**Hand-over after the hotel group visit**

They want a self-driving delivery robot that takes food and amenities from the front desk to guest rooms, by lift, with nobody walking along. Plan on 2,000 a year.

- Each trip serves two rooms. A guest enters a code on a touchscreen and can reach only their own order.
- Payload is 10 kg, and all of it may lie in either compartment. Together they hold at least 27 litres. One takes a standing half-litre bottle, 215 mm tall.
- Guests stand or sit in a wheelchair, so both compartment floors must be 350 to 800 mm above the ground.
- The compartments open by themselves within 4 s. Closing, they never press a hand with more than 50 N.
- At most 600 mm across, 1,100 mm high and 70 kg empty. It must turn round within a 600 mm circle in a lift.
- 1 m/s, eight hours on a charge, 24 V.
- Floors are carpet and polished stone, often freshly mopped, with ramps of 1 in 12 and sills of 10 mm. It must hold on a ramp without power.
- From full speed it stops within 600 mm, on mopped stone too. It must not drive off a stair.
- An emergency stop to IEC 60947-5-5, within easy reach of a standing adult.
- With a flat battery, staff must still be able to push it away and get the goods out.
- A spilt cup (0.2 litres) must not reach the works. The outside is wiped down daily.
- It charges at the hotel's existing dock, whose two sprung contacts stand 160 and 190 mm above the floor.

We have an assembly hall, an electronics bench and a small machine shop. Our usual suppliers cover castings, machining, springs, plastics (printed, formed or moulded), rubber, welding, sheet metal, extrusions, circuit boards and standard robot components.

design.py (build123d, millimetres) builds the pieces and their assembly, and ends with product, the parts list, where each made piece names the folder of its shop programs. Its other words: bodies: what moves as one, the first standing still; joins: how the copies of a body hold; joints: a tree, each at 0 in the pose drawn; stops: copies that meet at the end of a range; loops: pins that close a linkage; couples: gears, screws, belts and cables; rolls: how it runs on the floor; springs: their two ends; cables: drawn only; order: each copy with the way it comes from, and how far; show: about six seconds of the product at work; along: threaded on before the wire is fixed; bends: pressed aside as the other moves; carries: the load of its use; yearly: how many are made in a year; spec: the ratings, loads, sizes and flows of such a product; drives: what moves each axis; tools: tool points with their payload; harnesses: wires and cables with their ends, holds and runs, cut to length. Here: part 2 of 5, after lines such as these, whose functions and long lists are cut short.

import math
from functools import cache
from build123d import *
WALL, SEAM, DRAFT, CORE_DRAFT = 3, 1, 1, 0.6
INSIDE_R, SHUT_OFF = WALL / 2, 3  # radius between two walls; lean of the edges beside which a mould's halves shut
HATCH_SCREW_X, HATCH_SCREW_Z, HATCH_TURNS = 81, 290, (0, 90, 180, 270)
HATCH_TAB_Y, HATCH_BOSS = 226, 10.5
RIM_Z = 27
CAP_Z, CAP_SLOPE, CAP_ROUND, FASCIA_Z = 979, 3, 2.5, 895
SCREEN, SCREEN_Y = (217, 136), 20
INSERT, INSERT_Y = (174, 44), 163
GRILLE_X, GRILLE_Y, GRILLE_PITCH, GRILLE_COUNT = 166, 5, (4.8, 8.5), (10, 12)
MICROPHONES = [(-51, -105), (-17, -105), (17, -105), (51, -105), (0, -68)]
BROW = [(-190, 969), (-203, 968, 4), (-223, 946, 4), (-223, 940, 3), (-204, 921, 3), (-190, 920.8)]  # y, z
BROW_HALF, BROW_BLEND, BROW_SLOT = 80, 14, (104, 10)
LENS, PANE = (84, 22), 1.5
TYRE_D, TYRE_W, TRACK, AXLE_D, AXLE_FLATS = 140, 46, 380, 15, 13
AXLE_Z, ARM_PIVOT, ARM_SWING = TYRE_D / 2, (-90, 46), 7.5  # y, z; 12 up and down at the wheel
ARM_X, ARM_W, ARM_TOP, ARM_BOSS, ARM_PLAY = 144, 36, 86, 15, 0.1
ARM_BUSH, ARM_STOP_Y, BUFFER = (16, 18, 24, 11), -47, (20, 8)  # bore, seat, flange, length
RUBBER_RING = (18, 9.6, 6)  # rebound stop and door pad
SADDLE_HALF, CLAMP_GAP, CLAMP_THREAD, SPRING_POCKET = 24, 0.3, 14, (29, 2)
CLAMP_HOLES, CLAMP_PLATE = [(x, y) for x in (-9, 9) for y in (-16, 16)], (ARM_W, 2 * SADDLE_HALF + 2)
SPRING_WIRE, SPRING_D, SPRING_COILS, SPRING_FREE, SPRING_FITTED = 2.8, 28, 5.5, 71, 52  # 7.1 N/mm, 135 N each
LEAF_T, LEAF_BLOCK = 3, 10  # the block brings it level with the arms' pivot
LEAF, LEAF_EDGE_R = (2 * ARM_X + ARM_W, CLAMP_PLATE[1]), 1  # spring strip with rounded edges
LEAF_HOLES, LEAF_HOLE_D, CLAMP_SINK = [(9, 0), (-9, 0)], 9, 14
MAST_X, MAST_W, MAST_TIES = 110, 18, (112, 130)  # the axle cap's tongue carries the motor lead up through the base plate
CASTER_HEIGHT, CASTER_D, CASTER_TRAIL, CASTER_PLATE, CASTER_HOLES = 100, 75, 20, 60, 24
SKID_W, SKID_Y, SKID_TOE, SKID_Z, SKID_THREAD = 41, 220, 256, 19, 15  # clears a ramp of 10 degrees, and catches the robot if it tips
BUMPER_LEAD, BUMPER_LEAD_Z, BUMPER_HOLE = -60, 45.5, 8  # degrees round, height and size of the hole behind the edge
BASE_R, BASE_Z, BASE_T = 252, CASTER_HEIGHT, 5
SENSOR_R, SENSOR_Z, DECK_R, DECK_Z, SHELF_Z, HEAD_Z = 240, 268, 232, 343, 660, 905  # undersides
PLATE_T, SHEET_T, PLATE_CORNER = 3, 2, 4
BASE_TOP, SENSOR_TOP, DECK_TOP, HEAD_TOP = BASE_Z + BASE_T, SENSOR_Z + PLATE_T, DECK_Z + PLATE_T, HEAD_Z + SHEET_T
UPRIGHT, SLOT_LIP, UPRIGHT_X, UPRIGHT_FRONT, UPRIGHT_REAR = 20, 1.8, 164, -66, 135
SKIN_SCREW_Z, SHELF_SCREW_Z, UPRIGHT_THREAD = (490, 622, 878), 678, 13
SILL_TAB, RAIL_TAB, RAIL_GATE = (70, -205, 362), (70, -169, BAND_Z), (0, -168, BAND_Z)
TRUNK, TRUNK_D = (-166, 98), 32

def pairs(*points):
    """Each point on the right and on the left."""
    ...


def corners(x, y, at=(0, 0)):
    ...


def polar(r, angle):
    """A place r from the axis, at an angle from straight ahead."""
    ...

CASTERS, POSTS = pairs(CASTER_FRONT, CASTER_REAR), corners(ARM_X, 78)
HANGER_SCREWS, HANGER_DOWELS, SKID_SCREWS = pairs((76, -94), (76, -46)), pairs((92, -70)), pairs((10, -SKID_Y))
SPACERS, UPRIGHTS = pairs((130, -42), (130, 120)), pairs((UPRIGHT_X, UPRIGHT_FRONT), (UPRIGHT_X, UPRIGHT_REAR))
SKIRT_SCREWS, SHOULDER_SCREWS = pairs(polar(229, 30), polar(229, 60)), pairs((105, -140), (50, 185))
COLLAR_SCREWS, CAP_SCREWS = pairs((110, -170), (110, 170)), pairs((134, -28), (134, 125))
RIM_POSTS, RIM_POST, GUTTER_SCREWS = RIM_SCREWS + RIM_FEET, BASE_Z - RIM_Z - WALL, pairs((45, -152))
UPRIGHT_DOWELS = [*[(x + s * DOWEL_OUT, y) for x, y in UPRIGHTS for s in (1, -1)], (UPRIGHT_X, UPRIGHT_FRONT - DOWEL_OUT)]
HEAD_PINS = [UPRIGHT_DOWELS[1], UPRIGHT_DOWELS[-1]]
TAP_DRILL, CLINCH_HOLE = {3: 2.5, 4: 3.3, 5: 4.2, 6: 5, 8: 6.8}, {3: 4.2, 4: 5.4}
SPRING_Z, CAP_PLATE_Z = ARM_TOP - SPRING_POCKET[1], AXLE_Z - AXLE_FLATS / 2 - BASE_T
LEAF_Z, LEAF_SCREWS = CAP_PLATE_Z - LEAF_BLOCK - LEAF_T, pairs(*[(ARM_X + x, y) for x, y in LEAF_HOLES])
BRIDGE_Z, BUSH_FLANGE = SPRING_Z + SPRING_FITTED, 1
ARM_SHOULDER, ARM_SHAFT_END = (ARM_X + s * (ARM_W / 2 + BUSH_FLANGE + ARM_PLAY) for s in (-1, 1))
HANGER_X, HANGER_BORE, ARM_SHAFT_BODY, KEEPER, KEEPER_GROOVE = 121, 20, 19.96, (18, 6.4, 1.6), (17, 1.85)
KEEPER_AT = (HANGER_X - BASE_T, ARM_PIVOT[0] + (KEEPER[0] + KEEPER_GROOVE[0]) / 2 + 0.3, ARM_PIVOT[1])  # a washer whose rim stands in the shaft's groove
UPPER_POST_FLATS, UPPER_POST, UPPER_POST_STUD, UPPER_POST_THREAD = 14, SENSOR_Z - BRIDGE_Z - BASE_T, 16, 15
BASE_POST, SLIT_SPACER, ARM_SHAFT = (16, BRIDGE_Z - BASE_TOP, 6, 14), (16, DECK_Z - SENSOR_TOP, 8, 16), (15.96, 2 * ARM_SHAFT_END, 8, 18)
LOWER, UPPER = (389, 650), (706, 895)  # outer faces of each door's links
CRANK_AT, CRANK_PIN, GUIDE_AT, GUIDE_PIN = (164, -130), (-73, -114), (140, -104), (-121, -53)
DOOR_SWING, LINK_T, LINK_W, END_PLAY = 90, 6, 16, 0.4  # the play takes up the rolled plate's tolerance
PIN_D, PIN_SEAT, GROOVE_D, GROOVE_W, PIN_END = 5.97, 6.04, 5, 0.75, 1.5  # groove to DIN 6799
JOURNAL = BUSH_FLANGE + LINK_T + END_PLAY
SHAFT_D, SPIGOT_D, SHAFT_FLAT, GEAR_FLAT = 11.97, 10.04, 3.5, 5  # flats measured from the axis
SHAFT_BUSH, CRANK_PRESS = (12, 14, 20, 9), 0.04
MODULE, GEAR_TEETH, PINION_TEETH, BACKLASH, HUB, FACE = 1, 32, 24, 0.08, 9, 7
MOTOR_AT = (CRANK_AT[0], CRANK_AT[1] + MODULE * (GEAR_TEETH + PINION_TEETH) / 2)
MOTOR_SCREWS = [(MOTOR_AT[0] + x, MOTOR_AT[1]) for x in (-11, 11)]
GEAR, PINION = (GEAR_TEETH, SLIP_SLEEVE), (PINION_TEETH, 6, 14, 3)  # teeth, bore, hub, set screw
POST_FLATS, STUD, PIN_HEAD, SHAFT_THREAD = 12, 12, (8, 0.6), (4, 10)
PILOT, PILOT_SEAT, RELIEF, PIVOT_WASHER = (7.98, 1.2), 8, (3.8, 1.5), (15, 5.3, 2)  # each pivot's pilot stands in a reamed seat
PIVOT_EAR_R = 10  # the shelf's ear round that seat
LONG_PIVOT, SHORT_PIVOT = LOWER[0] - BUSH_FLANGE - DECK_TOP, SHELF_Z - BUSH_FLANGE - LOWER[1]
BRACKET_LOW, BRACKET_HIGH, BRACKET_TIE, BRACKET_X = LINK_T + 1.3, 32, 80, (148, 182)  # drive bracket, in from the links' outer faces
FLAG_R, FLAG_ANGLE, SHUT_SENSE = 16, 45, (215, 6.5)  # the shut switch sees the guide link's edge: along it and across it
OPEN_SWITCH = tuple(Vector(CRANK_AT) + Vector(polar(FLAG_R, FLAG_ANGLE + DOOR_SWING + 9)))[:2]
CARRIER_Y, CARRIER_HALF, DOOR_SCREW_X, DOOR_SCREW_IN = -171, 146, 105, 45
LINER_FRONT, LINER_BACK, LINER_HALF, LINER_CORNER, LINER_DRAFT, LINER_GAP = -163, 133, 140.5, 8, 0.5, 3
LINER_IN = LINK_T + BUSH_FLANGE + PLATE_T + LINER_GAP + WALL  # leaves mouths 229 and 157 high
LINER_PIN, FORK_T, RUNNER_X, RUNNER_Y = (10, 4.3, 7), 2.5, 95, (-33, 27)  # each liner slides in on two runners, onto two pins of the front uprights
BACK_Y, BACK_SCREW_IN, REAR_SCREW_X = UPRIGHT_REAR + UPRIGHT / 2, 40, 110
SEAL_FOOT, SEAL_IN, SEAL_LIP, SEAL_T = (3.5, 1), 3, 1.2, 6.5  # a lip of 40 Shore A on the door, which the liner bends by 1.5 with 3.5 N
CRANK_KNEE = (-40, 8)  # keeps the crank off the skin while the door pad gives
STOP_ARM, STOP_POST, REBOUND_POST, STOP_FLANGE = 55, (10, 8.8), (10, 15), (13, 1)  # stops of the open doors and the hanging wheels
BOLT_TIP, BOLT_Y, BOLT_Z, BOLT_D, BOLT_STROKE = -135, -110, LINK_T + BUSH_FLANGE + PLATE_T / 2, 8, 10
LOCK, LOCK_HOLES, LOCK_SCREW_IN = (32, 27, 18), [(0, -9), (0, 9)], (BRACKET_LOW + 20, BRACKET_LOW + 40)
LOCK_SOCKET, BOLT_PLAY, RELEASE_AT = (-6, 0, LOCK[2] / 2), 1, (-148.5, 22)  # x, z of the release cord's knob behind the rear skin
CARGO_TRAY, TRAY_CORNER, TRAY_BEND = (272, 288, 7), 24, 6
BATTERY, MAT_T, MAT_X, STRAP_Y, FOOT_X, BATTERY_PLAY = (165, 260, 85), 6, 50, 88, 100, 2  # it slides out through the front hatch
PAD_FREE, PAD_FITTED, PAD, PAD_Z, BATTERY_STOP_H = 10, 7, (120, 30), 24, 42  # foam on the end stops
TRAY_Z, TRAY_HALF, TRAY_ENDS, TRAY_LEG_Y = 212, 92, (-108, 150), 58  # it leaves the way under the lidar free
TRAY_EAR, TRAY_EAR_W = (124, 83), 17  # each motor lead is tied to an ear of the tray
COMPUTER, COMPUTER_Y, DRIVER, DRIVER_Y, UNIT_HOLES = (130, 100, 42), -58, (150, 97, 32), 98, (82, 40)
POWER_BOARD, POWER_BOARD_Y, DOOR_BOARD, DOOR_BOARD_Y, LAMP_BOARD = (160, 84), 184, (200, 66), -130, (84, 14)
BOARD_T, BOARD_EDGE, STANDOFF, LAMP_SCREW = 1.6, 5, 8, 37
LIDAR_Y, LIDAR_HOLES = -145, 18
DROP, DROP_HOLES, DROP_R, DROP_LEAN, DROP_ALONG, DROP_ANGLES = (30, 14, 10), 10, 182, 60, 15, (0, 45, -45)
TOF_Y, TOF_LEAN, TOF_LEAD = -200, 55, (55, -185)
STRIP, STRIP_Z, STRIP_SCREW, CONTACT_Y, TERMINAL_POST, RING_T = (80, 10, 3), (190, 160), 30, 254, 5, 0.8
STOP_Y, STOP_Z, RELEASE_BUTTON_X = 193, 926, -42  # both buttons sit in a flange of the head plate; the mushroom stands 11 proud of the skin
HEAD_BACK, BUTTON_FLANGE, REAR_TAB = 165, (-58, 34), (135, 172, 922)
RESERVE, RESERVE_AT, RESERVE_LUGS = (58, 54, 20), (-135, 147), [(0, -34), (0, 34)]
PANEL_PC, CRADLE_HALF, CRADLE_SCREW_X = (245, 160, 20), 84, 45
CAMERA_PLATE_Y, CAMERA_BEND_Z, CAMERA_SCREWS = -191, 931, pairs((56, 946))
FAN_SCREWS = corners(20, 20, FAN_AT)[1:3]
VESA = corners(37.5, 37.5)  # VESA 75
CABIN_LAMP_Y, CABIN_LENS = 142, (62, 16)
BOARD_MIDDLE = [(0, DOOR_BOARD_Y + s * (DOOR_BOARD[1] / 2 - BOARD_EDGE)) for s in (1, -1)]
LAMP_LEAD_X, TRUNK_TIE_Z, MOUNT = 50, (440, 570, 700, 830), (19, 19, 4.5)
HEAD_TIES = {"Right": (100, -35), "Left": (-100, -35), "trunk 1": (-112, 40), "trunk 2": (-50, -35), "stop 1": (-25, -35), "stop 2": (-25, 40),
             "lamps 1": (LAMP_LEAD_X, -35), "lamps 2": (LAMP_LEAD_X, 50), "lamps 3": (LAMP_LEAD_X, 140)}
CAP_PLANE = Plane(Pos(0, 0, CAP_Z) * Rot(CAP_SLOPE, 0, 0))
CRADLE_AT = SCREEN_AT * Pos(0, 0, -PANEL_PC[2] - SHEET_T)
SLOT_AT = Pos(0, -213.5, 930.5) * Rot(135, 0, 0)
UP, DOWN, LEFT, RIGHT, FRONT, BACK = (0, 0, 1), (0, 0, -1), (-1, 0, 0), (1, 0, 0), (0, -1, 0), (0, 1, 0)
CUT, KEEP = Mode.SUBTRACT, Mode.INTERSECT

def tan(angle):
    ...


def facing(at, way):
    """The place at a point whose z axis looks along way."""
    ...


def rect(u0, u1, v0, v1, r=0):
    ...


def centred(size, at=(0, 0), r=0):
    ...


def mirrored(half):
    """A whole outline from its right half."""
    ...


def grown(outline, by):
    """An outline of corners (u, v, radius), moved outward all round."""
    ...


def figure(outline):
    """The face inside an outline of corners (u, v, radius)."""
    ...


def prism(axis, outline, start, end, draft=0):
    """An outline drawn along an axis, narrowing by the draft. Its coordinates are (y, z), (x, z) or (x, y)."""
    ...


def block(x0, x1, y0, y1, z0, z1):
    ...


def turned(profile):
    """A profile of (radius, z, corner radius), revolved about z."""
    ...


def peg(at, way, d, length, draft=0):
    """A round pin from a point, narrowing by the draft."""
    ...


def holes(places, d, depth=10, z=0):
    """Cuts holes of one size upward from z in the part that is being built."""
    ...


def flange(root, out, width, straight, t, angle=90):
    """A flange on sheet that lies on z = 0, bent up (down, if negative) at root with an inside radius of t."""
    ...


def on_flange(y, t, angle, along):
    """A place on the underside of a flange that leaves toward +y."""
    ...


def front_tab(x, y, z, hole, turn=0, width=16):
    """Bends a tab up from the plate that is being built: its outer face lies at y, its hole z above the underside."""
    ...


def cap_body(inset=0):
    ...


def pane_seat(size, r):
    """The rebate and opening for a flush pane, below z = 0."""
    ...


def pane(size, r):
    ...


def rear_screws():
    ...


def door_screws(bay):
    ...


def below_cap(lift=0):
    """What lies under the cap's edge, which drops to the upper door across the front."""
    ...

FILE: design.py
def cap_openings():
    grille = [(side * (GRILLE_X + (i - (GRILLE_COUNT[0] - 1) / 2) * GRILLE_PITCH[0]), GRILLE_Y + (j - (GRILLE_COUNT[1] - 1) / 2) * GRILLE_PITCH[1])
              for side in (1, -1) for i in range(GRILLE_COUNT[0]) for j in range(GRILLE_COUNT[1])]
    return [CAP_PLANE * prism("z", centred(SCREEN, (0, SCREEN_Y), 2), -WALL - 0.5, 1, -10),
            CAP_PLANE.location * Pos(0, INSERT_Y) * pane_seat(INSERT, 21),
            *[peg((x, y, 955), UP, 2.5, 40) for x, y in grille + MICROPHONES]]


def camera_way(reach=-205):
    return prism("y", rect(-63, 63, 924.5, 956, 3), -192, reach, -DRAFT)


def cradle_screws():
    """The undersides of the screen cradle's two level tabs."""
    return [CRADLE_AT * Rot(0, 0, turn) * on_flange(CRADLE_HALF, SHEET_T, angle, 14) * Pos(s * CRADLE_SCREW_X, 0)
            for turn, angle in ((0, -CAP_SLOPE), (180, CAP_SLOPE)) for s in (1, -1)]


def cap_rounded(inset, r):
    solid = cap_body(inset)
    return solid.fillet(r, [e for e in solid.edges() if e.bounding_box().min.Z > 950 and e.geom_type != GeomType.LINE])


def make_cap():
    seats = [(place * Pos(0, 0, SHEET_T)).position for place in cradle_screws()]
    with BuildPart() as cap:
        add(cap_rounded(0, CAP_ROUND))
        add(cap_rounded(WALL, INSIDE_R), mode=CUT)
        add(below_cap(), mode=CUT)
        add([peg(p, UP, 8, 50, -CORE_DRAFT) & cap_body(WALL / 2) for p in seats])
        add([peg(p, UP, 3.4, 20, CORE_DRAFT) for p in seats], mode=CUT)
        add([peg((x, y, HEAD_TOP), UP, 10, 90, -CORE_DRAFT) & cap_body(WALL / 2) for x, y in CAP_SCREWS])
        add([peg((x, y, HEAD_TOP), UP, 6, CAP_Z + y * tan(CAP_SLOPE) - HEAD_TOP - 5, 0.5) for x, y in CAP_SCREWS], mode=CUT)
        holes(CAP_SCREWS, 6, 8, HEAD_TOP)
        add([*cap_openings(), camera_way()], mode=CUT)
    return cap.part


def make_rear_insert():
    return pane(INSERT, 21)


def brow_body(inset=0):
    side = [(-185 if k in (0, 5) else y, *rest) for k, (y, *rest) in enumerate(grown(BROW, -inset))]
    top = grown(mirrored([(BROW_HALF - 6, -224, 12), (BROW_HALF + 6, -170)]), -inset)
    crest, nose = (Vector(0, y, z) for y, z, _ in BROW[1:3])
    blends = Plane(crest, RIGHT, nose - crest) * prism("z", grown(mirrored([(BROW_HALF + 1, 0.1, BROW_BLEND), (BROW_HALF + 8, -70)]), -inset), -40, 60)
    return prism("x", side, -100, 100) & prism("z", top, 900, 980) & blends


def brow_seat():
    rebate = Solid.extrude(SLOT_AT * Pos(0, 0, -PANE) * figure(centred((BROW_SLOT[0] + 0.4, BROW_SLOT[1] + 3.2), r=3)), (0, -6, 0))
    return rebate + Solid.extrude(SLOT_AT * Pos(0, 0, -PANE) * figure(centred((BROW_SLOT[0] - 14, BROW_SLOT[1] - 3), r=2)), (0, 2.5, 0))


def make_brow():
    with BuildPart() as brow:
        add(brow_body())
        add([brow_body(WALL), cap_body(-0.05)], mode=CUT)
        add([peg((x, CAMERA_PLATE_Y, z), FRONT, 8, 40, -CORE_DRAFT) & brow_body(WALL / 2) for x, z in CAMERA_SCREWS])
        add([peg((x, CAMERA_PLATE_Y, z), FRONT, 3.4, 27, CORE_DRAFT) for x, z in CAMERA_SCREWS], mode=CUT)
        add(brow_seat(), mode=CUT)
    return brow.part


def make_brow_window():
    return pane(BROW_SLOT, 3)


# ---- Base frame and running gear ----
def board_holes(size, y=0):
    return corners(size[0] / 2 - BOARD_EDGE, size[1] / 2 - BOARD_EDGE, (0, y))


def drop_tab(angle):
    """The underside of a drop sensor's tab on the deck."""
    return Rot(0, 0, 180 + angle) * on_flange(DROP_R, PLATE_T, DROP_LEAN, DROP_ALONG)


def both_ends(places):
    """Each place, and the one half a turn from it."""
    return [*places, *[(-x, -y) for x, y in places]]


CASTER_SCREWS = [p for at in CASTERS for p in corners(CASTER_HOLES, CASTER_HOLES, at)]
STRAP_SCREWS, TRAY_SCREWS, BATTERY_STOP_SCREWS = corners(FOOT_X, STRAP_Y), corners(TRAY_HALF + 16, TRAY_LEG_Y), pairs((90, -118))
UNIT_SCREWS = corners(*UNIT_HOLES, (0, COMPUTER_Y)) + corners(*UNIT_HOLES, (0, DRIVER_Y))
LIDAR_SCREWS, TOF_SCREWS = corners(LIDAR_HOLES, LIDAR_HOLES, (0, LIDAR_Y)), pairs((17, TOF_Y - 15))
LIDAR_PLATE_SCREWS, RESERVE_SCREWS = pairs((44, LIDAR_Y - 15)), [(RESERVE_AT[0] + x, RESERVE_AT[1] + y) for x, y in RESERVE_LUGS]
TOF_AT = on_flange(0, SHEET_T, TOF_LEAN, 20)


def make_base_plate():
    inner, outer, reach = (TRACK - TYRE_W) / 2 - 4, (TRACK + TYRE_W) / 2 + 4, TYRE_D / 2 + 5
    with BuildPart() as plate:
        with BuildSketch():
            Circle(BASE_R)
            for s in (1, -1):
                half = [(MAST_X - BASE_T - 6, SADDLE_HALF + 3, 4), (inner, SADDLE_HALF + 3, 2), (inner, reach, 4), (outer, reach, 4)]
                add(figure([(s * x, way * y, r) for way in (1, -1) for x, y, r in half[::way]]), mode=CUT)
        extrude(amount=BASE_T)
        holes(POSTS, 6.6)
        holes(both_ends(SKID_SCREWS), 9)
        holes(both_ends(SKIRT_SCREWS), 11)  # a straight driver reaches the skirt's screws
        holes(HANGER_DOWELS, 8)  # H7
        holes(both_ends([polar(BASE_R - 2, BUMPER_LEAD)]), 12)
        holes(HANGER_SCREWS + pairs((ARM_X, ARM_STOP_Y)) + both_ends(RIM_POSTS), 6)
        holes(CASTER_SCREWS + both_ends(BATTERY_STOP_SCREWS), 5)
        holes(STRAP_SCREWS + TRAY_SCREWS + RESERVE_SCREWS, 4)
        holes(board_holes(POWER_BOARD, POWER_BOARD_Y), 3)
    return plate.part


def skid_section():
    """y, z of the extrusion; its toe reaches out under the rim."""
    front, toe, instep = -SKID_Y - 16, -SKID_TOE, RIM_Z - 1
    return [(front, BASE_Z), (front, instep + 3), (front - 4, instep), (toe, instep), (toe, SKID_Z + 5), (toe + 5, SKID_Z), (-SKID_Y - 2, SKID_Z), (16 - SKID_Y, BASE_Z)]


def make_skid():
    with BuildPart() as skid:
        add(prism("x", skid_section(), -SKID_W / 2, SKID_W / 2))
        holes(SKID_SCREWS, 8, SKID_THREAD, BASE_Z - SKID_THREAD)
        holes(SKID_SCREWS, TAP_DRILL[8], 4, BASE_Z - SKID_THREAD - 4)
    return skid.part


def pillar(d, length, thread, depth):
    """A round bar, tapped at both ends."""
    with BuildPart() as bar:
        with BuildSketch():
            Circle(d / 2)
        extrude(amount=length)
        chamfer(bar.edges().filter_by(GeomType.CIRCLE), 0.5)
        for z in (0, length - depth):
            holes([(0, 0)], thread, depth, z)
        for z in (depth, length - depth - 4):
            holes([(0, 0)], TAP_DRILL[thread], 4, z)
    return bar.part


def make_base_post():
    return pillar(*BASE_POST)


def make_slit_spacer():
    return pillar(*SLIT_SPACER)


def make_arm_shaft():
    groove_d, groove_w = KEEPER_GROOVE
    with BuildPart() as shaft:
        add(pillar(*ARM_SHAFT))
        add(peg((0, 0, ARM_SHAFT_END - ARM_SHOULDER), UP, ARM_SHAFT_BODY, 2 * ARM_SHOULDER))
        chamfer(shaft.edges().filter_by(GeomType.CIRCLE).group_by(SortBy.RADIUS)[-1], 0.3)
        add(Pos(0, 0, ARM_SHAFT_END + KEEPER_AT[0] - groove_w) * tube(HANGER_BORE + 1, groove_d, groove_w), mode=CUT)
    return shaft.part


def rebound_stop():
    """y, z of the rubber ring that the arm's underside meets when the wheel hangs."""
    under = AXLE_Z + CLAMP_GAP - AXLE_FLATS / 2 - RUBBER_RING[0] / 2
    return tuple(Vector(ARM_PIVOT) + (Vector(ARM_STOP_Y, under) - Vector(ARM_PIVOT)).rotate(Axis.Z, -ARM_SWING))[:2]


def make_arm_hanger():  # both wheels swing on one shaft, in seats that are reamed in line
    t, (y, z) = BASE_T, ARM_PIVOT
    front, back, foot = y - 17, ARM_STOP_Y + 14, z - 17
    with BuildPart() as hanger:
        add(prism("y", mirrored([(HANGER_X, foot), (HANGER_X, BASE_Z, 2 * t)]), front, back))
        add(prism("y", mirrored([(HANGER_X - t, foot), (HANGER_X - t, BASE_Z - t, t)]), front, back), mode=CUT)
        fillet(hanger.edges().filter_by(Axis.X).group_by(Axis.Z)[0], 12)
        add([peg((-HANGER_X, *at), RIGHT, d, 2 * HANGER_X) for at, d in ((ARM_PIVOT, HANGER_BORE), (rebound_stop(), 5.5))], mode=CUT)
        add(peg(KEEPER_AT, RIGHT, 6, t), mode=CUT)
        holes(HANGER_SCREWS, 6.6, t, BASE_Z - t)
        holes(HANGER_DOWELS, 8.1, t, BASE_Z - t)
    return hanger.part


def make_swing_arm():
    x, (y, z), saddle = ARM_W / 2, ARM_PIVOT, AXLE_Z + CLAMP_GAP - AXLE_FLATS / 2
    with BuildPart() as arm:
        add(block(-x, x, y - ARM_BOSS, SADDLE_HALF, z - ARM_BOSS, ARM_TOP))
        add(block(-x, x, y + ARM_BOSS, SADDLE_HALF, z - ARM_BOSS, saddle), mode=CUT)
        add(prism("x", centred((AXLE_D + 0.1, AXLE_FLATS), (0, AXLE_Z)), -x, x), mode=CUT)
        add(peg((-x, y, z), RIGHT, ARM_BUSH[1], ARM_W), mode=CUT)  # H7 for the bushes
        chamfer(arm.edges().filter_by(GeomType.CIRCLE), 0.5)
        holes([(0, 0)], *SPRING_POCKET, SPRING_Z)
        holes(CLAMP_HOLES, 6, CLAMP_THREAD, saddle)
        holes(CLAMP_HOLES, TAP_DRILL[6], CLAMP_THREAD + 4, saddle)
    return arm.part


def flat_plate(size, t, *drilled):
    with BuildPart() as plate:
        with BuildSketch():
            RectangleRounded(*size, PLATE_CORNER)
        extrude(amount=t)
        for places, d in drilled:
            holes(places, d)
    return plate.part


def make_axle_cap():
    t, root = BASE_T, MAST_X + BASE_T - ARM_X
    with BuildPart() as cap:
        add(flat_plate(CLAMP_PLATE, t, (CLAMP_HOLES, 6.6)))
        add(block(root, -ARM_W / 2, -MAST_W / 2, MAST_W / 2, 0, t))
        add(flange((root, 0, 0), LEFT, MAST_W, MAST_TIES[-1] + 9 - CAP_PLATE_Z - 2 * t, t))
        add([prism("x", centred((4, 6), at, 1), root - 2 * t, root) for at in pairs(*[(MAST_W / 2, z - CAP_PLATE_Z) for z in MAST_TIES])], mode=CUT)  # the ties' notches
    return cap.part


def make_leaf_block():
    with BuildPart() as spacer:
        with BuildSketch():
            Rectangle(*CLAMP_PLATE)
        extrude(amount=LEAF_BLOCK)
        with Locations(*[facing((x, y, 0), DOWN) for x, y in CLAMP_HOLES]):
            CounterSinkHole(3.3, CLAMP_SINK / 2, counter_sink_angle=90)  # ISO 10642 M6
        holes(LEAF_HOLES, 8, LEAF_BLOCK)
    return spacer.part


def make_roll_leaf():
    length, width = LEAF
    with BuildPart() as leaf:
        with BuildSketch(Plane.YZ), Locations((0, LEAF_T / 2)):
            RectangleRounded(width, LEAF_T, LEAF_EDGE_R)
        extrude(amount=length / 2, both=True)
        holes(LEAF_SCREWS, LEAF_HOLE_D)
    return leaf.part


def make_spring_bridge():
    post_y = -POSTS[0][1]
    return flat_plate((SPRING_D + 4, 2 * post_y + 22), BASE_T, ([(0, post_y), (0, -post_y)], 6.6), ([(0, 0)], 6))


def make_upper_post():
    root, end = 2.3, -UPPER_POST_STUD
    with BuildPart() as post:
        with BuildSketch():
            RegularPolygon(UPPER_POST_FLATS / 2, 6, major_radius=False)
        extrude(amount=UPPER_POST)
        add(turned([(0, 0), (root, 0), (root, -2), (3, -2), (3, end + 0.7), (root, end), (0, end)]))  # M6 with its relief
        holes([(0, 0)], 6, UPPER_POST_THREAD, UPPER_POST - UPPER_POST_THREAD)
        holes([(0, 0)], TAP_DRILL[6], 4, UPPER_POST - UPPER_POST_THREAD - 4)
    return post.part


def tube(d, bore, length):
    with BuildPart() as ring:
        with BuildSketch():
            Circle(d / 2)
            Circle(bore / 2, mode=CUT)
        extrude(amount=length)
    return ring.part


def make_spring():
    return tube(SPRING_D, SPRING_D - 2 * SPRING_WIRE, SPRING_FITTED)


def make_battery_mat():  # a felt runner
    return flat_plate((36, 200), MAT_T)


def make_battery_pad():
    return flat_plate(PAD, PAD_FREE)


def make_battery_stop():  # takes the pack's end in a bump
    (x, y), root, half = BATTERY_STOP_SCREWS[0], PLATE_T - BATTERY[1] / 2 - PAD_FITTED, PAD[0] / 2 + 4
    with BuildPart() as stop:
        add(prism("z", mirrored([(half, root), (half, y - 9, 2), (x + 6, y - 9, 4), (x + 6, y + 9, 4)]), 0, PLATE_T))
        add(flange((0, root, 0), FRONT, 2 * half, BATTERY_STOP_H - 2 * PLATE_T, PLATE_T))
        holes(BATTERY_STOP_SCREWS, 5.5)
    return stop.part


def add_leg(x, y, drop, foot_x, width, t):
    """Bends a leg with an outward foot down from the sheet that is being built."""
    side = math.copysign(1, x)
    add(flange((x, y, 0), (side, 0, 0), width, drop - 3 * t, t, -90))
    add(Plane((x + side * t, y, 2 * t - drop), DOWN, (side, 0, 0)) * flange((0, 0, 0), RIGHT, width, foot_x + 6.5 - abs(x) - 3 * t, t))
    holes([(side * foot_x, y)], 4.5, t, -drop)


def make_battery_strap():
    x = BATTERY[0] / 2 + BATTERY_PLAY - SHEET_T
    with BuildPart() as strap:
        add(block(-x, x, -12, 12, 0, SHEET_T))
        for side in (1, -1):
            add_leg(side * x, 0, MAT_T + BATTERY[2] + BATTERY_PLAY, STRAP_SCREWS[0][0], 24, SHEET_T)
    return strap.part


def tie_slots(places):
    """Cuts a bridge for a cable tie at each place, for a bundle that runs along y."""
    add([Pos(x, y) * prism("z", centred((3, 7), (s * 4.5, 0), 1), 0, PLATE_T) for x, y in places for s in (1, -1)], mode=CUT)


def make_electronics_tray():
    x = TRAY_HALF
    with BuildPart() as tray:
        with BuildSketch():
            add(figure(rect(2 - x, x - 2, *TRAY_ENDS, 5)))
            with Locations((0, TRAY_LEG_Y), (0, -TRAY_LEG_Y)):
                Rectangle(2 * x, 26)
            add(figure(centred((2 * TRAY_EAR[0] + 20, TRAY_EAR_W), (0, TRAY_EAR[1]), 3)))
        extrude(amount=SHEET_T)
        tie_slots(pairs(TRAY_EAR))
        for leg_x, y in corners(x, TRAY_LEG_Y):
            add_leg(leg_x, y, TRAY_Z - BASE_TOP, TRAY_SCREWS[0][0], 26, SHEET_T)
        holes(UNIT_SCREWS, CLINCH_HOLE[3])
    return tray.part


def make_sensor_plate():
    with BuildPart() as plate:
        with BuildSketch():
            Circle(SENSOR_R)
            add(figure(rect(-90, 90, -50, 140, 25)), mode=CUT)
        extrude(amount=PLATE_T)
        for turn in HATCH_TURNS:
            for side in (1, -1):
                front_tab(side * HATCH_SCREW_X, -HATCH_TAB_Y, HATCH_SCREW_Z - SENSOR_Z, CLINCH_HOLE[4], turn)
        holes(POSTS, 6.6)
        holes(SPACERS, 9)
        holes(both_ends(SKIRT_SCREWS), 5)  # wide, for the scatter of the moulded skirt
        holes(SHOULDER_SCREWS + TOF_SCREWS + LIDAR_PLATE_SCREWS, CLINCH_HOLE[4])
        holes([(0, LIDAR_Y)], 67)  # the lidar comes out downward
        holes([TOF_LEAD], 20)
        holes([TRUNK], TRUNK_D)
    return plate.part


def make_lidar_plate():
    return flat_plate((104, 56), SHEET_T, (corners(LIDAR_HOLES, LIDAR_HOLES), 3.4), ([(0, 0)], 20), ([(x, y - LIDAR_Y) for x, y in LIDAR_PLATE_SCREWS], 4.5))


def make_sensor_bracket():
    with BuildPart() as bracket:
        add(prism("z", [(-25, 0), (-25, -22, 3), (25, -22, 3), (25, 0)], 0, SHEET_T))
        add(flange((0, 0, 0), BACK, 50, 28, SHEET_T, TOF_LEAN))
        holes([(x, y - TOF_Y) for x, y in TOF_SCREWS], 4.5)
        add([TOF_AT * peg((x, 0, 0), UP, 3.4, SHEET_T) for x in (-18, 18)], mode=CUT)
    return bracket.part


def make_charging_strip():
    with BuildPart() as strip:
        with BuildSketch():
            SlotOverall(*STRIP[:2])
        extrude(amount=STRIP[2])
        with Locations((0, 0, STRIP[2]), *pairs((STRIP_SCREW, 0, STRIP[2]))):
            CounterSinkHole(1.7, 3.36, counter_sink_angle=90)  # ISO 10642 M3
    return strip.part


# ---- Body frame ----
def add_runners():
    """Bends two runners up from the window of the plate that is being built; their edges follow the liner's floor."""
    t, (front, back) = PLATE_T, RUNNER_Y
    floor = [(y, LOWER[0] + LINER_IN - WALL - DECK_Z + (y - LINER_FRONT) * tan(LINER_DRAFT)) for y in (front, back - 6)]
    outline = prism("x", [(front, 0), *floor, (back, floor[1][1] - 3), (back, 0)], -RUNNER_X, RUNNER_X)
    runner = flange((RUNNER_X - t, (front + back) / 2, 0), LEFT, back - front, floor[1][1], t).fuse(block(RUNNER_X - t, RUNNER_X, front, back, 0, t)) & outline
    add([runner, runner.mirror(Plane.YZ)])


def make_deck():
    t, half = PLATE_T, DROP[0] / 2
    with BuildPart() as deck:
        with BuildSketch():
            Circle(DECK_R)
            add(figure(rect(-RUNNER_X, RUNNER_X, -70, 130, 25)), mode=CUT)
        extrude(amount=t)
        add_runners()
        for x, y, z in pairs(SILL_TAB):
            front_tab(x, y, z - DECK_Z, 4.5)
        for angle in DROP_ANGLES:
            turn = Rot(0, 0, 180 + angle)
            add(turn * block(-half - t, half + t, DROP_R - t, DECK_R, 0, t), mode=CUT)
            add(turn * flange((0, DROP_R, 0), BACK, DROP[0], DROP_ALONG + DROP[1] / 2, t, DROP_LEAN).fuse(block(-half, half, DROP_R - t, DROP_R, 0, t)))
            add([drop_tab(angle) * peg((x, 0, 0), UP, 3.4, t) for x, in pairs((DROP_HOLES,))], mode=CUT)
        holes(SPACERS, 9)
        holes(UPRIGHTS, 5.5)
        holes([GUIDE_AT], PILOT_SEAT)  # H7
        holes(UPRIGHT_DOWELS, 6)  # H7
        holes(COLLAR_SCREWS + GUTTER_SCREWS, CLINCH_HOLE[4])
        holes([TRUNK], TRUNK_D)
    return deck.part


def bracket_screw_z(bay):
    return bay[0] + BRACKET_LOW + 20, bay[1] - BRACKET_HIGH - 20


def bracket_dowels(bay):
    return [(UPRIGHT_X, UPRIGHT_FRONT - UPRIGHT / 2 - PLATE_T, z + way * 14) for z, way in zip(bracket_screw_z(bay), (1, -1))]


def upright_section():
    """The 20 x 20 profile with four 6 mm T-slots."""
    h = UPRIGHT / 2
    lip = h - SLOT_LIP
    face = [(h, 1 - h), (h, -3.05), (lip, -3.05), (lip, -5.5), (6.6, -5.5), (3.9, -2.8), (3.9, 2.8), (6.6, 5.5), (lip, 5.5), (lip, 3.05), (h, 3.05), (h, h - 1)]
    return [(c * x - s * y, s * x + c * y) for c, s in ((1, 0), (0, 1), (-1, 0), (0, -1)) for x, y in face]


def upright_holes():
    """Cross holes: height, direction, diameter. All four uprights come off one jig."""
    return [*[(z, RIGHT, 4.5) for z in (*SKIN_SCREW_Z, SHELF_SCREW_Z)],
            *[(z, BACK, 4.5) for bay in (LOWER, UPPER) for z in (*bracket_screw_z(bay), bay[0] + LOCK_SCREW_IN[1])]]


def make_upright():
    length = HEAD_Z - DECK_TOP
    with BuildPart() as upright:
        add(prism("z", upright_section(), 0, length))
        holes([(0, 0)], TAP_DRILL[5], length)
        for z in (0, length - UPRIGHT_THREAD):
            holes([(0, 0)], 5, UPRIGHT_THREAD, z)
        add([peg(Vector(0, 0, z - DECK_TOP) - Vector(way) * UPRIGHT / 2, way, d, UPRIGHT) for z, way, d in upright_holes()], mode=CUT)
    return upright.part


def open_stop():
    """The stop pin on the guide link with the door shut, and the pad that its head meets with the door open."""
    pivot, link = Vector(GUIDE_AT), Vector(GUIDE_PIN) - Vector(GUIDE_AT)
    span = (Vector(GUIDE_PIN) - Vector(CRANK_PIN)).length
    reach = Vector(CRANK_AT) + (Vector(CRANK_PIN) - Vector(CRANK_AT)).rotate(Axis.Z, DOOR_SWING) - pivot
    angle = math.acos((link.length ** 2 + reach.length ** 2 - span ** 2) / (2 * link.length * reach.length))
    opened = reach.normalized().rotate(Axis.Z, -math.degrees(angle))
    pad = pivot + opened * STOP_ARM + opened.rotate(Axis.Z, 90) * (8.5 + RUBBER_RING[0]) / 2
    return tuple(pivot + link.normalized() * STOP_ARM)[:2], tuple(pad)[:2]


def shut_switch():
    """Over the rear edge of the top guide link, near its far end: it lets go when the door is 2 ajar."""
    along = (Vector(GUIDE_PIN) - Vector(GUIDE_AT)).normalized()
    return tuple(Vector(GUIDE_AT) + along * SHUT_SENSE[0] + along.rotate(Axis.Z, -90) * SHUT_SENSE[1])[:2]


STOP_PIN, PAD_AT = open_stop()
SHUT_SWITCH = shut_switch()


def make_shelf():
    root = UPRIGHT_X - UPRIGHT / 2 - 2 * PLATE_T
    with BuildPart() as shelf:
        with BuildSketch():
            add(figure(rect(PLATE_T - root, root - PLATE_T, RAIL_TAB[1], BACK_Y - 1, 2)))
            with Locations((0, UPRIGHT_FRONT), (0, UPRIGHT_REAR)):
                Rectangle(2 * root, 18)
            with Locations(GUIDE_AT):
                Circle(PIVOT_EAR_R)
            add(figure(rect(-RUNNER_X, RUNNER_X, RUNNER_Y[0] - 8, 95, 4)), mode=CUT)
        extrude(amount=PLATE_T)
        add_runners()
        for x, y in UPRIGHTS:
            way = (math.copysign(1, x), 0, 0)
            add(flange((way[0] * root, y, 0), way, 18, SHELF_SCREW_Z - SHELF_Z + 1, PLATE_T))
            add(peg((way[0] * root, y, SHELF_SCREW_Z - SHELF_Z), way, CLINCH_HOLE[4], 10), mode=CUT)
        for x, y, z in pairs(RAIL_TAB):
            front_tab(x, y, z - SHELF_Z, 4.5)
        holes([PAD_AT, SHUT_SWITCH], 5.5)
        holes([GUIDE_AT], PILOT_SEAT)  # H7, reamed after bending, from the flange that bears on the datum upright
    return shelf.part


def make_head_plate():
    t, (tab_x, tab_y, tab_z), button_z = SHEET_T, REAR_TAB, STOP_Z - HEAD_Z
    half = [(150, -170, 10), (180, -140, 10), (180, -48, 4), (146, -48, 4), (146, 118, 4), (180, 118, 4), (180, HEAD_BACK, 14)]
    tabs = [(x - 9, x + 9, tab_y, tab_z - HEAD_Z + 8) for x, in pairs((tab_x,))]
    with BuildPart() as plate:
        add(prism("z", mirrored(half), 0, t))
        for x0, x1, face, top in [(*BUTTON_FLANGE, STOP_Y, button_z + 22), *tabs]:
            add([block(x0, x1, HEAD_BACK, face - 2 * t, 0, t), flange(((x0 + x1) / 2, face - 2 * t, 0), BACK, x1 - x0, top - 2 * t, t)])
        add([peg((x, STOP_Y, button_z), FRONT, d, t) for x, d in ((0, 22.3), (RELEASE_BUTTON_X, 16.2))], mode=CUT)  # IEC 60947-5-1 panel holes
        add([peg((x, y, z - HEAD_Z), FRONT, CLINCH_HOLE[4], t) for x, y, z in pairs(REAR_TAB)], mode=CUT)
        holes([*UPRIGHTS, *CAP_SCREWS, PAD_AT, SHUT_SWITCH], 5.5)
        holes([GUIDE_AT], PILOT_SEAT)  # H7
        holes(HEAD_PINS, 6)  # H7
        holes(board_holes(DOOR_BOARD, DOOR_BOARD_Y) + BOARD_MIDDLE + FAN_SCREWS, CLINCH_HOLE[3])
        tie_slots(HEAD_TIES.values())
    return plate.part


# ---- Compartments ----
def height(bay):
    return bay[1] - bay[0]


def liner_mouth(bay, grow=0):
    return grown(rect(-LINER_HALF, LINER_HALF, LINER_IN, height(bay) - LINER_IN, LINER_CORNER), grow)


def liner_flanges(bay):
    """At the sides only, so that the door's links pass over a smooth roof and under a smooth floor. The gap lets the pins by."""
    middle = height(bay) / 2
    return [rect(-CARRIER_HALF, CARRIER_HALF, middle + s * 6, middle + s * (middle - LINER_IN - 12), 2) for s in (1, -1)]


def liner_room(bay):
    room = prism("y", liner_mouth(bay), LINER_FRONT, LINER_BACK - WALL, LINER_DRAFT)
    return room.fillet(3, room.edges().group_by(Axis.Y)[-1])


def liner_screws(bay):
    return pairs((120, BACK_Y, BACK_SCREW_IN), (120, BACK_Y, height(bay) - BACK_SCREW_IN))


def cabin_lens_place(bay):
    return facing((0, LINER_BACK - WALL, height(bay) - 46), FRONT)

def liner_fork(bay):
    """The rib on the right wall that takes the upright's pin, with its lead-in."""
    y, z, r = UPRIGHT_FRONT, height(bay) / 2, LINER_PIN[0] / 2 + 0.05
    root, tip = LINER_HALF + 1, UPRIGHT_X - UPRIGHT / 2 - 0.4
    slot = [(y + v, z + u, *rest) for u, v, *rest in mirrored([(r + 3, -15), (r, -2), (r, r, r - 0.2)])]
    rib = prism("x", grown(slot, FORK_T), root, tip, CORE_DRAFT) - prism("x", slot, root, tip, -CORE_DRAFT)
    return rib & prism("z", [(root, y - 11), (tip, y - 7), (tip, y + 20), (root, y + 20)], 0, height(bay))


def liner(bay):
    lamp = cabin_lens_place(bay)
    with BuildPart() as tub:
        add(prism("y", liner_mouth(bay, WALL), LINER_FRONT, LINER_BACK, LINER_DRAFT))
        fillet(tub.edges().group_by(Axis.Y)[-1], 3 + WALL)
        add([prism("y", outline, LINER_FRONT, LINER_FRONT + WALL) for outline in liner_flanges(bay)])
        add([liner_fork(bay), liner_fork(bay).mirror(Plane.YZ)])
        add([liner_room(bay), lamp * pane_seat(CABIN_LENS, 4)], mode=CUT)
        add(peg((0, BACK_Y, height(bay) / 2 - 12), FRONT, 5, BACK_Y - LINER_BACK, -DRAFT))  # stub of the sprue
        for seats, d, pilot in ((liner_screws(bay), 8, 3.4), (pairs((LAMP_SCREW, CABIN_LAMP_Y, lamp.position.Z)), 6, 2.3)):
            add([peg(p, FRONT, d, p[1] - LINER_BACK, -DRAFT) for p in seats])
            add([peg(p, FRONT, pilot, p[1] - LINER_BACK, CORE_DRAFT) for p in seats], mode=CUT)
    return tub.part


def make_lower_liner():
    return liner(LOWER)


def make_upper_liner():
    return liner(UPPER)


def tray_form(inset=0, top=CARGO_TRAY[2]):
    form = prism("z", grown(centred(CARGO_TRAY[:2], r=TRAY_CORNER), -inset), inset, top)
    return form.fillet(TRAY_BEND - inset, form.edges().group_by(Axis.Z)[0])


def make_cargo_tray():  # spreads the load over the runners, and lifts out to be washed
    with BuildPart() as tray:
        add(tray_form())
        add(tray_form(SHEET_T), mode=CUT)
    return tray.part


def make_cabin_lens():
    return pane(CABIN_LENS, 4)


def seal_cone(bay, inset=0):
    """What lies within the lip's outer face."""
    return prism("z", liner_mouth(bay, -SEAL_IN - inset), SEAL_FOOT[1], SEAL_T, -45)


def door_seal(bay):
    gap = LINER_FRONT - CARRIER_Y - PLATE_T
    with BuildPart() as seal:
        add([prism("z", liner_mouth(bay, -SEAL_IN), 0, SEAL_FOOT[1]), seal_cone(bay)])
        add([prism("z", liner_mouth(bay, -SEAL_IN - SEAL_FOOT[0]), 0, SEAL_FOOT[1]), seal_cone(bay, SEAL_LIP)], mode=CUT)
        for z in (DOOR_SCREW_IN + 25, height(bay) - DOOR_SCREW_IN - 25):  # pads that stop the door's free edge on the liner's flange
            add([block(-CARRIER_HALF, 2 - CARRIER_HALF, z - 8, z + 8, 0, gap), block(-CARRIER_HALF, SEAL_IN - LINER_HALF, z - 8, z + 8, 0, SEAL_FOOT[1])])
    return seal.part


def make_lower_seal():
    return door_seal(LOWER)


def make_upper_seal():
    return door_seal(UPPER)


def back_tie_z(bay):
    return bay[0] + 25, bay[1] - 23


def back_plate(bay):
    half, h = UPRIGHT_X + UPRIGHT / 2, height(bay)
    with BuildPart() as plate:
        with BuildSketch():
            add(figure(rect(-half, half, 14, h - 14, 5)))
            add(figure(rect(-92, 92, 36, h - 32, 10)), mode=CUT)
            add(figure(rect(RELEASE_AT[0] - 1.5, RELEASE_AT[0] + 1.5, 0, RELEASE_AT[1] + 2, 1)), mode=CUT)
        extrude(amount=PLATE_T)
        holes(pairs(*[(UPRIGHT_X, z - bay[0]) for z in bracket_screw_z(bay)]) + [(x, z) for x, _, z in liner_screws(bay)], 4.5)
        holes([(x, z - bay[0]) for x, _, z in rear_screws() if bay[0] < z < bay[1]], CLINCH_HOLE[4])
        tie_slots([(LAMP_LEAD_X, z - bay[0]) for z in back_tie_z(bay)])
    return plate.part


def make_lower_back_plate():
    return back_plate(LOWER)


def make_upper_back_plate():
    return back_plate(UPPER)


# ---- Door linkages and drives ----
def carrier(bay):
    """The inner door: a web that closes on the seal, and two flanges that reach back to the links' pins."""
    t, low = PLATE_T, LINK_T + BUSH_FLANGE
    high, bend = height(bay) - low, CARRIER_Y + 2 * t
    (cx, cy), (gx, gy) = CRANK_PIN, GUIDE_PIN
    reach = [(-CARRIER_HALF, CARRIER_Y), (CARRIER_HALF, CARRIER_Y), (CARRIER_HALF, bend + 13, 3), (cx + 50, bend + 13, 10),
             (cx + 14, cy + 4, 20), (gx + 6, gy + 12, 8), (gx - 12, gy + 12, 8), (-CARRIER_HALF, bend + 13, 10)]
    with BuildPart() as web:
        add(prism("x", [(0, low), (0, high), (CARRIER_Y, high, 2 * t), (CARRIER_Y, low, 2 * t)], -CARRIER_HALF, CARRIER_HALF))
        add(prism("x", [(0, low + t), (0, high - t), (CARRIER_Y + t, high - t, t), (CARRIER_Y + t, low + t, t)], -CARRIER_HALF, CARRIER_HALF), mode=CUT)
        add(prism("z", reach, low, high), mode=KEEP)
        holes([CRANK_PIN, GUIDE_PIN], 6, high)  # H7
        add(prism("z", rect(-CARRIER_HALF - 5, BOLT_TIP + 3, BOLT_Y - BOLT_D / 2 - 2, BOLT_Y + BOLT_D / 2 + BOLT_PLAY, 1), low, low + t), mode=CUT)  # the bolt's notch
        add([peg((x, y, z - bay[0]), BACK, 6, t) for x, y, z in door_screws(bay)], mode=CUT)  # wide, to set the seams
    return web.part


def make_lower_carrier():
    return carrier(LOWER)


def make_upper_carrier():
    return carrier(UPPER)


def flatted(d, flat):
    with BuildSketch() as section:
        Circle(d / 2)
        with Locations((flat + d / 2, 0)):
            Rectangle(d, d, mode=CUT)
    return section.face()


def crank_seat(stock=0):
    """The broached D that is pressed onto the shaft."""
    return flatted(SPIGOT_D - CRANK_PRESS - 2 * stock, SHAFT_FLAT - CRANK_PRESS / 2 - stock)


def make_crank(stock=0):
    tip = Vector(CRANK_PIN) - Vector(CRANK_AT)
    knee, flag = Vector(CRANK_KNEE), Vector(polar(FLAG_R, FLAG_ANGLE))
    with BuildPart() as crank:
        with BuildSketch():
            SlotCenterPoint(knee / 2, knee, LINK_W)
            SlotCenterPoint((knee + tip) / 2, tip, LINK_W)
            SlotCenterPoint(flag / 2, flag, 8)  # flag for the open switch
            Circle(11.5)
            add(crank_seat(stock), mode=CUT)
        extrude(amount=LINK_T)
        holes([(tip.X, tip.Y)], 8)  # H7 for the bush
    return crank.part


def make_guide_link():
    tip = Vector(GUIDE_PIN) - Vector(GUIDE_AT)
    with BuildPart() as link:
        with BuildSketch():
            SlotCenterPoint(tip / 2, tip, LINK_W)
        extrude(amount=LINK_T)
        holes([(0, 0), (tip.X, tip.Y)], 8)  # H7 for the bushes
        holes([(STOP_PIN[0] - GUIDE_AT[0], STOP_PIN[1] - GUIDE_AT[1])], 5)
    return link.part


def ring_post(size):
    """A tapped post whose flange keeps a rubber ring on."""
    with BuildPart() as post:
        for d, length in (size, STOP_FLANGE):
            with BuildSketch():
                Circle(d / 2)
            extrude(amount=length)
        holes([(0, 0)], 5, size[1])
    return post.part


def make_stop_post():
    return ring_post(STOP_POST)


def make_rebound_post():
    return ring_post(REBOUND_POST)


def make_lock_bracket():
    t, half = PLATE_T, LOCK[0] / 2 - 2
    root, floor = UPRIGHT_FRONT - UPRIGHT / 2 - 2 * t - BOLT_Y, BOLT_Z - LOCK[2] / 2 - t
    with BuildPart() as bracket:
        with BuildSketch():
            add(figure(mirrored([(half, -18, 4), (half, root)])))
            with Locations(*LOCK_HOLES):
                SlotOverall(6.4, 3.4, rotation=90, mode=CUT)  # to set the bolt against its notch
        extrude(amount=t)
        add(flange((0, root, 0), BACK, 2 * half, LOCK_SCREW_IN[1] - floor + 2, t))
        add([peg((0, root, z - floor), BACK, CLINCH_HOLE[4], 3 * t) for z in LOCK_SCREW_IN], mode=CUT)
    return bracket.part


def journal_profile():
    """A link's pivot with its clip groove, from the tip down to z = 0."""
    r, top = PIN_D / 2, JOURNAL + GROOVE_W + PIN_END
    return [(0, top), (r - 0.4, top), (r, top - 0.4), (r, JOURNAL + GROOVE_W), (GROOVE_D / 2, JOURNAL + GROOVE_W), (GROOVE_D / 2, JOURNAL), (r, JOURNAL), (r, 0)]


def revolved(profile):
    with BuildPart() as part:
        with BuildSketch(Plane.XZ):
            add(figure(profile))
        revolve(axis=Axis.Z)
    return part.part


def make_link_pin():
    r, end = PIN_HEAD[0] / 2, -PLATE_T - PIN_HEAD[1]
    return revolved([*journal_profile(), (PIN_SEAT / 2, -0.3), (PIN_SEAT / 2, -PLATE_T), (r, -PLATE_T), (r, end), (0, end)])


def pivot_post(length):
    with BuildPart() as post:
        with BuildSketch():
            RegularPolygon(POST_FLATS / 2, 6, major_radius=False)
        extrude(amount=-length)
        add(turned([*journal_profile(), (0, 0)]))
        add(peg((0, 0, -length), DOWN, *PILOT))
        chamfer(post.edges().group_by(Axis.Z)[0], 0.3)
    return post.part


def make_long_pivot():
    with BuildPart() as post:
        add(pivot_post(LONG_PIVOT))
        holes([(0, 0)], 5, STUD + 2, -LONG_PIVOT - PILOT[1])
        holes([(0, 0)], TAP_DRILL[5], STUD + 6, -LONG_PIVOT - PILOT[1])
    return post.part


def make_short_pivot():
    root, start, end = RELIEF[0] / 2, -SHORT_PIVOT - PILOT[1], -SHORT_PIVOT - STUD
    with BuildPart() as post:
        add(pivot_post(SHORT_PIVOT))
        add(turned([(0, start), (root, start), (root, start - RELIEF[1]), (2.5, start - RELIEF[1]), (2.5, end + 0.6), (root, end), (0, end)]))  # M5 with its relief
    return post.part


def shaft_flats(bay):
    """From, to and distance from the axis: the two cranks' seats, and the flat for the slip hub's set screw."""
    h, screw = height(bay), height(bay) - BRACKET_HIGH + BUSH_FLANGE + HUB / 2
    return [(0, LINK_T, SHAFT_FLAT), (screw - 4, screw + 4, GEAR_FLAT), (h - LINK_T, h, SHAFT_FLAT)]


def crank_shaft(bay):
    with BuildPart() as shaft:
        add(Pos(0, 0, END_PLAY) * pillar(SPIGOT_D, height(bay) - 2 * END_PLAY, *SHAFT_THREAD))
        add(Pos(0, 0, LINK_T) * tube(SHAFT_D, SPIGOT_D - 1, height(bay) - 2 * LINK_T))  # the cranks are clamped on its shoulders
        add([block(x, 6, -6, 6, z0, z1) for z0, z1, x in shaft_flats(bay)], mode=CUT)
    return shaft.part


def make_lower_shaft():
    return crank_shaft(LOWER)


def make_upper_shaft():
    return crank_shaft(UPPER)


def drive_bracket(bay):
    t, low, high, back, front = PLATE_T, BRACKET_LOW, height(bay) - BRACKET_HIGH, UPRIGHT_FRONT - UPRIGHT / 2, CRANK_AT[1] - 18
    with BuildPart() as bracket:
        add(prism("x", [(front, low), (back, low, 2 * t), (back, high, 2 * t), (front, high)], *BRACKET_X))
        add(prism("x", [(front, low + t), (back - t, low + t, t), (back - t, high - t, t), (front, high - t)], *BRACKET_X), mode=CUT)
        fillet(bracket.edges().filter_by(Axis.Z).group_by(Axis.Y)[0], 5)
        holes([CRANK_AT], SHAFT_BUSH[1], high)  # H7 for the bushes
        holes([OPEN_SWITCH], 5, t, low)  # M5 x 0.5
        holes([MOTOR_AT], 12.2, t, high - t)
        holes(MOTOR_SCREWS, 3.4, t, high - t)
        add([peg((UPRIGHT_X, back, z - bay[0]), FRONT, CLINCH_HOLE[4], t) for z in bracket_screw_z(bay)], mode=CUT)
        add([peg((x, y, z - bay[0]), BACK, 6, t) for x, y, z in bracket_dowels(bay)], mode=CUT)  # H7, in one jig with the bushes' seats
        add(prism("y", centred((3, 7), (BRACKET_X[1] - 5, BRACKET_TIE), 1), back - t, back), mode=CUT)
    return bracket.part


def make_lower_drive_bracket():
    return drive_bracket(LOWER)


def make_upper_drive_bracket():
    return drive_bracket(UPPER)


def spur(teeth, bore, hub_d=0, set_screw=0):
    """An involute gear of 20 degrees: a plain ring, or on a hub with a set screw."""
    pitch = MODULE * teeth / 2
    base, root, tip = pitch * math.cos(math.radians(20)), pitch - 1.25 * MODULE, pitch + MODULE

    def involute(r):
        angle = math.acos(min(base / r, 1))
        return math.tan(angle) - angle

    def flank(r, tooth, side):
        angle = 2 * math.pi * tooth / teeth + side * ((math.pi * MODULE / 2 - BACKLASH) / (2 * pitch) + involute(pitch) - involute(r))
        return r * math.cos(angle), r * math.sin(angle)

    radii = [base + (tip - base) * k / 4 for k in range(5)]
    with BuildPart() as gear:
        with BuildSketch(Plane.XY.offset(HUB)):
            with BuildLine():
                for k in range(teeth):
                    for side in (-1, 1):
                        Line(flank(root, k, side), flank(base, k, side))
                        Spline([flank(r, k, side) for r in radii])
                    ThreePointArc(flank(tip, k, -1), flank(tip, k, 0), flank(tip, k, 1))
                    ThreePointArc(flank(root, k, 1), flank(root, k + 0.5, 0), flank(root, k + 1, -1))
            make_face()
        extrude(amount=FACE)
        if hub_d:
            add(peg((0, 0, 0), UP, hub_d, HUB))
            add(peg((0, 0, HUB / 2), RIGHT, set_screw, hub_d), mode=CUT)
        holes([(0, 0)], bore, HUB + FACE)  # H7
    return gear.part


def make_door_gear():
    return spur(*GEAR)


def make_door_pinion():
    return spur(*PINION)


# ---- Head fittings and boards ----
def make_screen_cradle():
    with BuildPart() as cradle:
        with BuildSketch():
            Rectangle(110, 2 * CRADLE_HALF)
        extrude(amount=SHEET_T)
        add([flange((0, s * CRADLE_HALF, 0), (0, s, 0), 110, 21, SHEET_T, -s * CAP_SLOPE) for s in (1, -1)])
        holes(VESA, 4.5)
        add([CRADLE_AT.inverse() * place * peg((0, 0, 0), UP, 4.5, SHEET_T) for place in cradle_screws()], mode=CUT)
    return cradle.part


CAMERA_BRACKET_AT = facing((0, CAMERA_PLATE_Y + SHEET_T, CAMERA_BEND_Z), FRONT)
CAMERA_AT = on_flange(0, SHEET_T, 45, 14)


def make_camera_bracket():
    x, z = CAMERA_SCREWS[0][0], CAMERA_SCREWS[0][1] - CAMERA_BEND_Z
    with BuildPart() as bracket:
        add(prism("z", mirrored([(x + 7, -12, 3), (x + 7, z + 7, 3), (x - 7, z + 7, 3), (x - 7, -3, 1), (28, -3, 1), (28, 0)]), 0, SHEET_T))
        add(flange((0, 0, 0), BACK, 56, 20, SHEET_T, 45))
        holes(pairs((x, z)), 4.5)
        add([CAMERA_AT * peg((s * 18, 0, 0), UP, 3.4, SHEET_T) for s in (1, -1)], mode=CUT)
    return bracket.part


def make_power_board():
    return flat_plate(POWER_BOARD, BOARD_T, (board_holes(POWER_BOARD), 3.2))


def make_door_board():
    return flat_plate(DOOR_BOARD, BOARD_T, (board_holes(DOOR_BOARD) + [(x, y - DOOR_BOARD_Y) for x, y in BOARD_MIDDLE], 3.2))


def make_lamp_board():
    return flat_plate(LAMP_BOARD, BOARD_T, (pairs((LAMP_SCREW, 0)), 3.2))


# ---- Bought parts: fasteners to their standards, units to the usual outline of their kind, simplified ----
@cache
def screw(standard, d, length):
    """Origin under the head, shank toward -z."""
    head_d, head_h = {"ISO4762": {4: (7, 4), 5: (8.5, 5), 6: (10, 6), 8: (13, 8)}.get(d), "ISO7380": (1.9 * d, 0.55 * d),
                      "TAPPING": (1.9 * d, 0.83 * d), "ISO10642": (2.24 * d, 0), "ISO4026": (d, 0)}[standard]
    r, tip = d / 2, 0.12 * d
    head = {"ISO4762": [(r, 0), (head_d / 2, 0), (head_d / 2, head_h, 0.4)], "ISO10642": [(r, r - head_d / 2), (head_d / 2, 0)], "ISO4026": [(r, 0)]}
    dome = [(r, 0), (head_d / 2, 0), (head_d / 2, head_h, 0.8 * min(head_h, r))]
    point = [(0.1 * d, -length), (r, 0.8 * d - length)] if standard == "TAPPING" else [(r - tip, -length), (r, tip - length)]
    with BuildPart() as part:
        add(turned([(0, -length), *point, *head.get(standard, dome), (0, head_h)]))
        with BuildSketch(Plane.XY.offset(head_h)):
            RegularPolygon(d * {"ISO4762": 0.4, "ISO4026": 0.25}.get(standard, 0.31), 6, major_radius=False)
        extrude(amount=-0.4 * d, mode=CUT)
    return part.part


def nut(d, flats, thickness):
    with BuildPart() as part:
        with BuildSketch():
            RegularPolygon(flats / 2, 6, major_radius=False)
            Circle(d / 2, mode=CUT)
        extrude(amount=thickness)
    return part.part


def dowel(d, length):
    return revolved([(0, 0), (0.4 * d, 0), (d / 2, 0.1 * d), (d / 2, length - 0.1 * d), (0.4 * d, length), (0, length)])


def unit(solids, pockets=()):
    """The outside of a bought unit."""
    with BuildPart() as part:
        add(solids)
        if pockets:
            add(pockets, mode=CUT)
    return part.part


def case(size, z=0, r=3):
    return prism("z", centred(size, r=r), z, z + size[2])


def socket(at, out, width, thickness, depth):
    return facing(at, out) * block(-width / 2, width / 2, -thickness / 2, thickness / 2, -depth, 0)


def bush(shaft, d, flange_d, length):
    """A flanged polymer bush, its flange on z = 0."""
    bore = shaft + 0.03
    return revolved([(bore / 2, BUSH_FLANGE), (flange_d / 2, BUSH_FLANGE), (flange_d / 2, 0), (d / 2, 0), (d / 2, 0.3 - length), (d / 2 - 0.3, -length), (bore / 2, -length)])
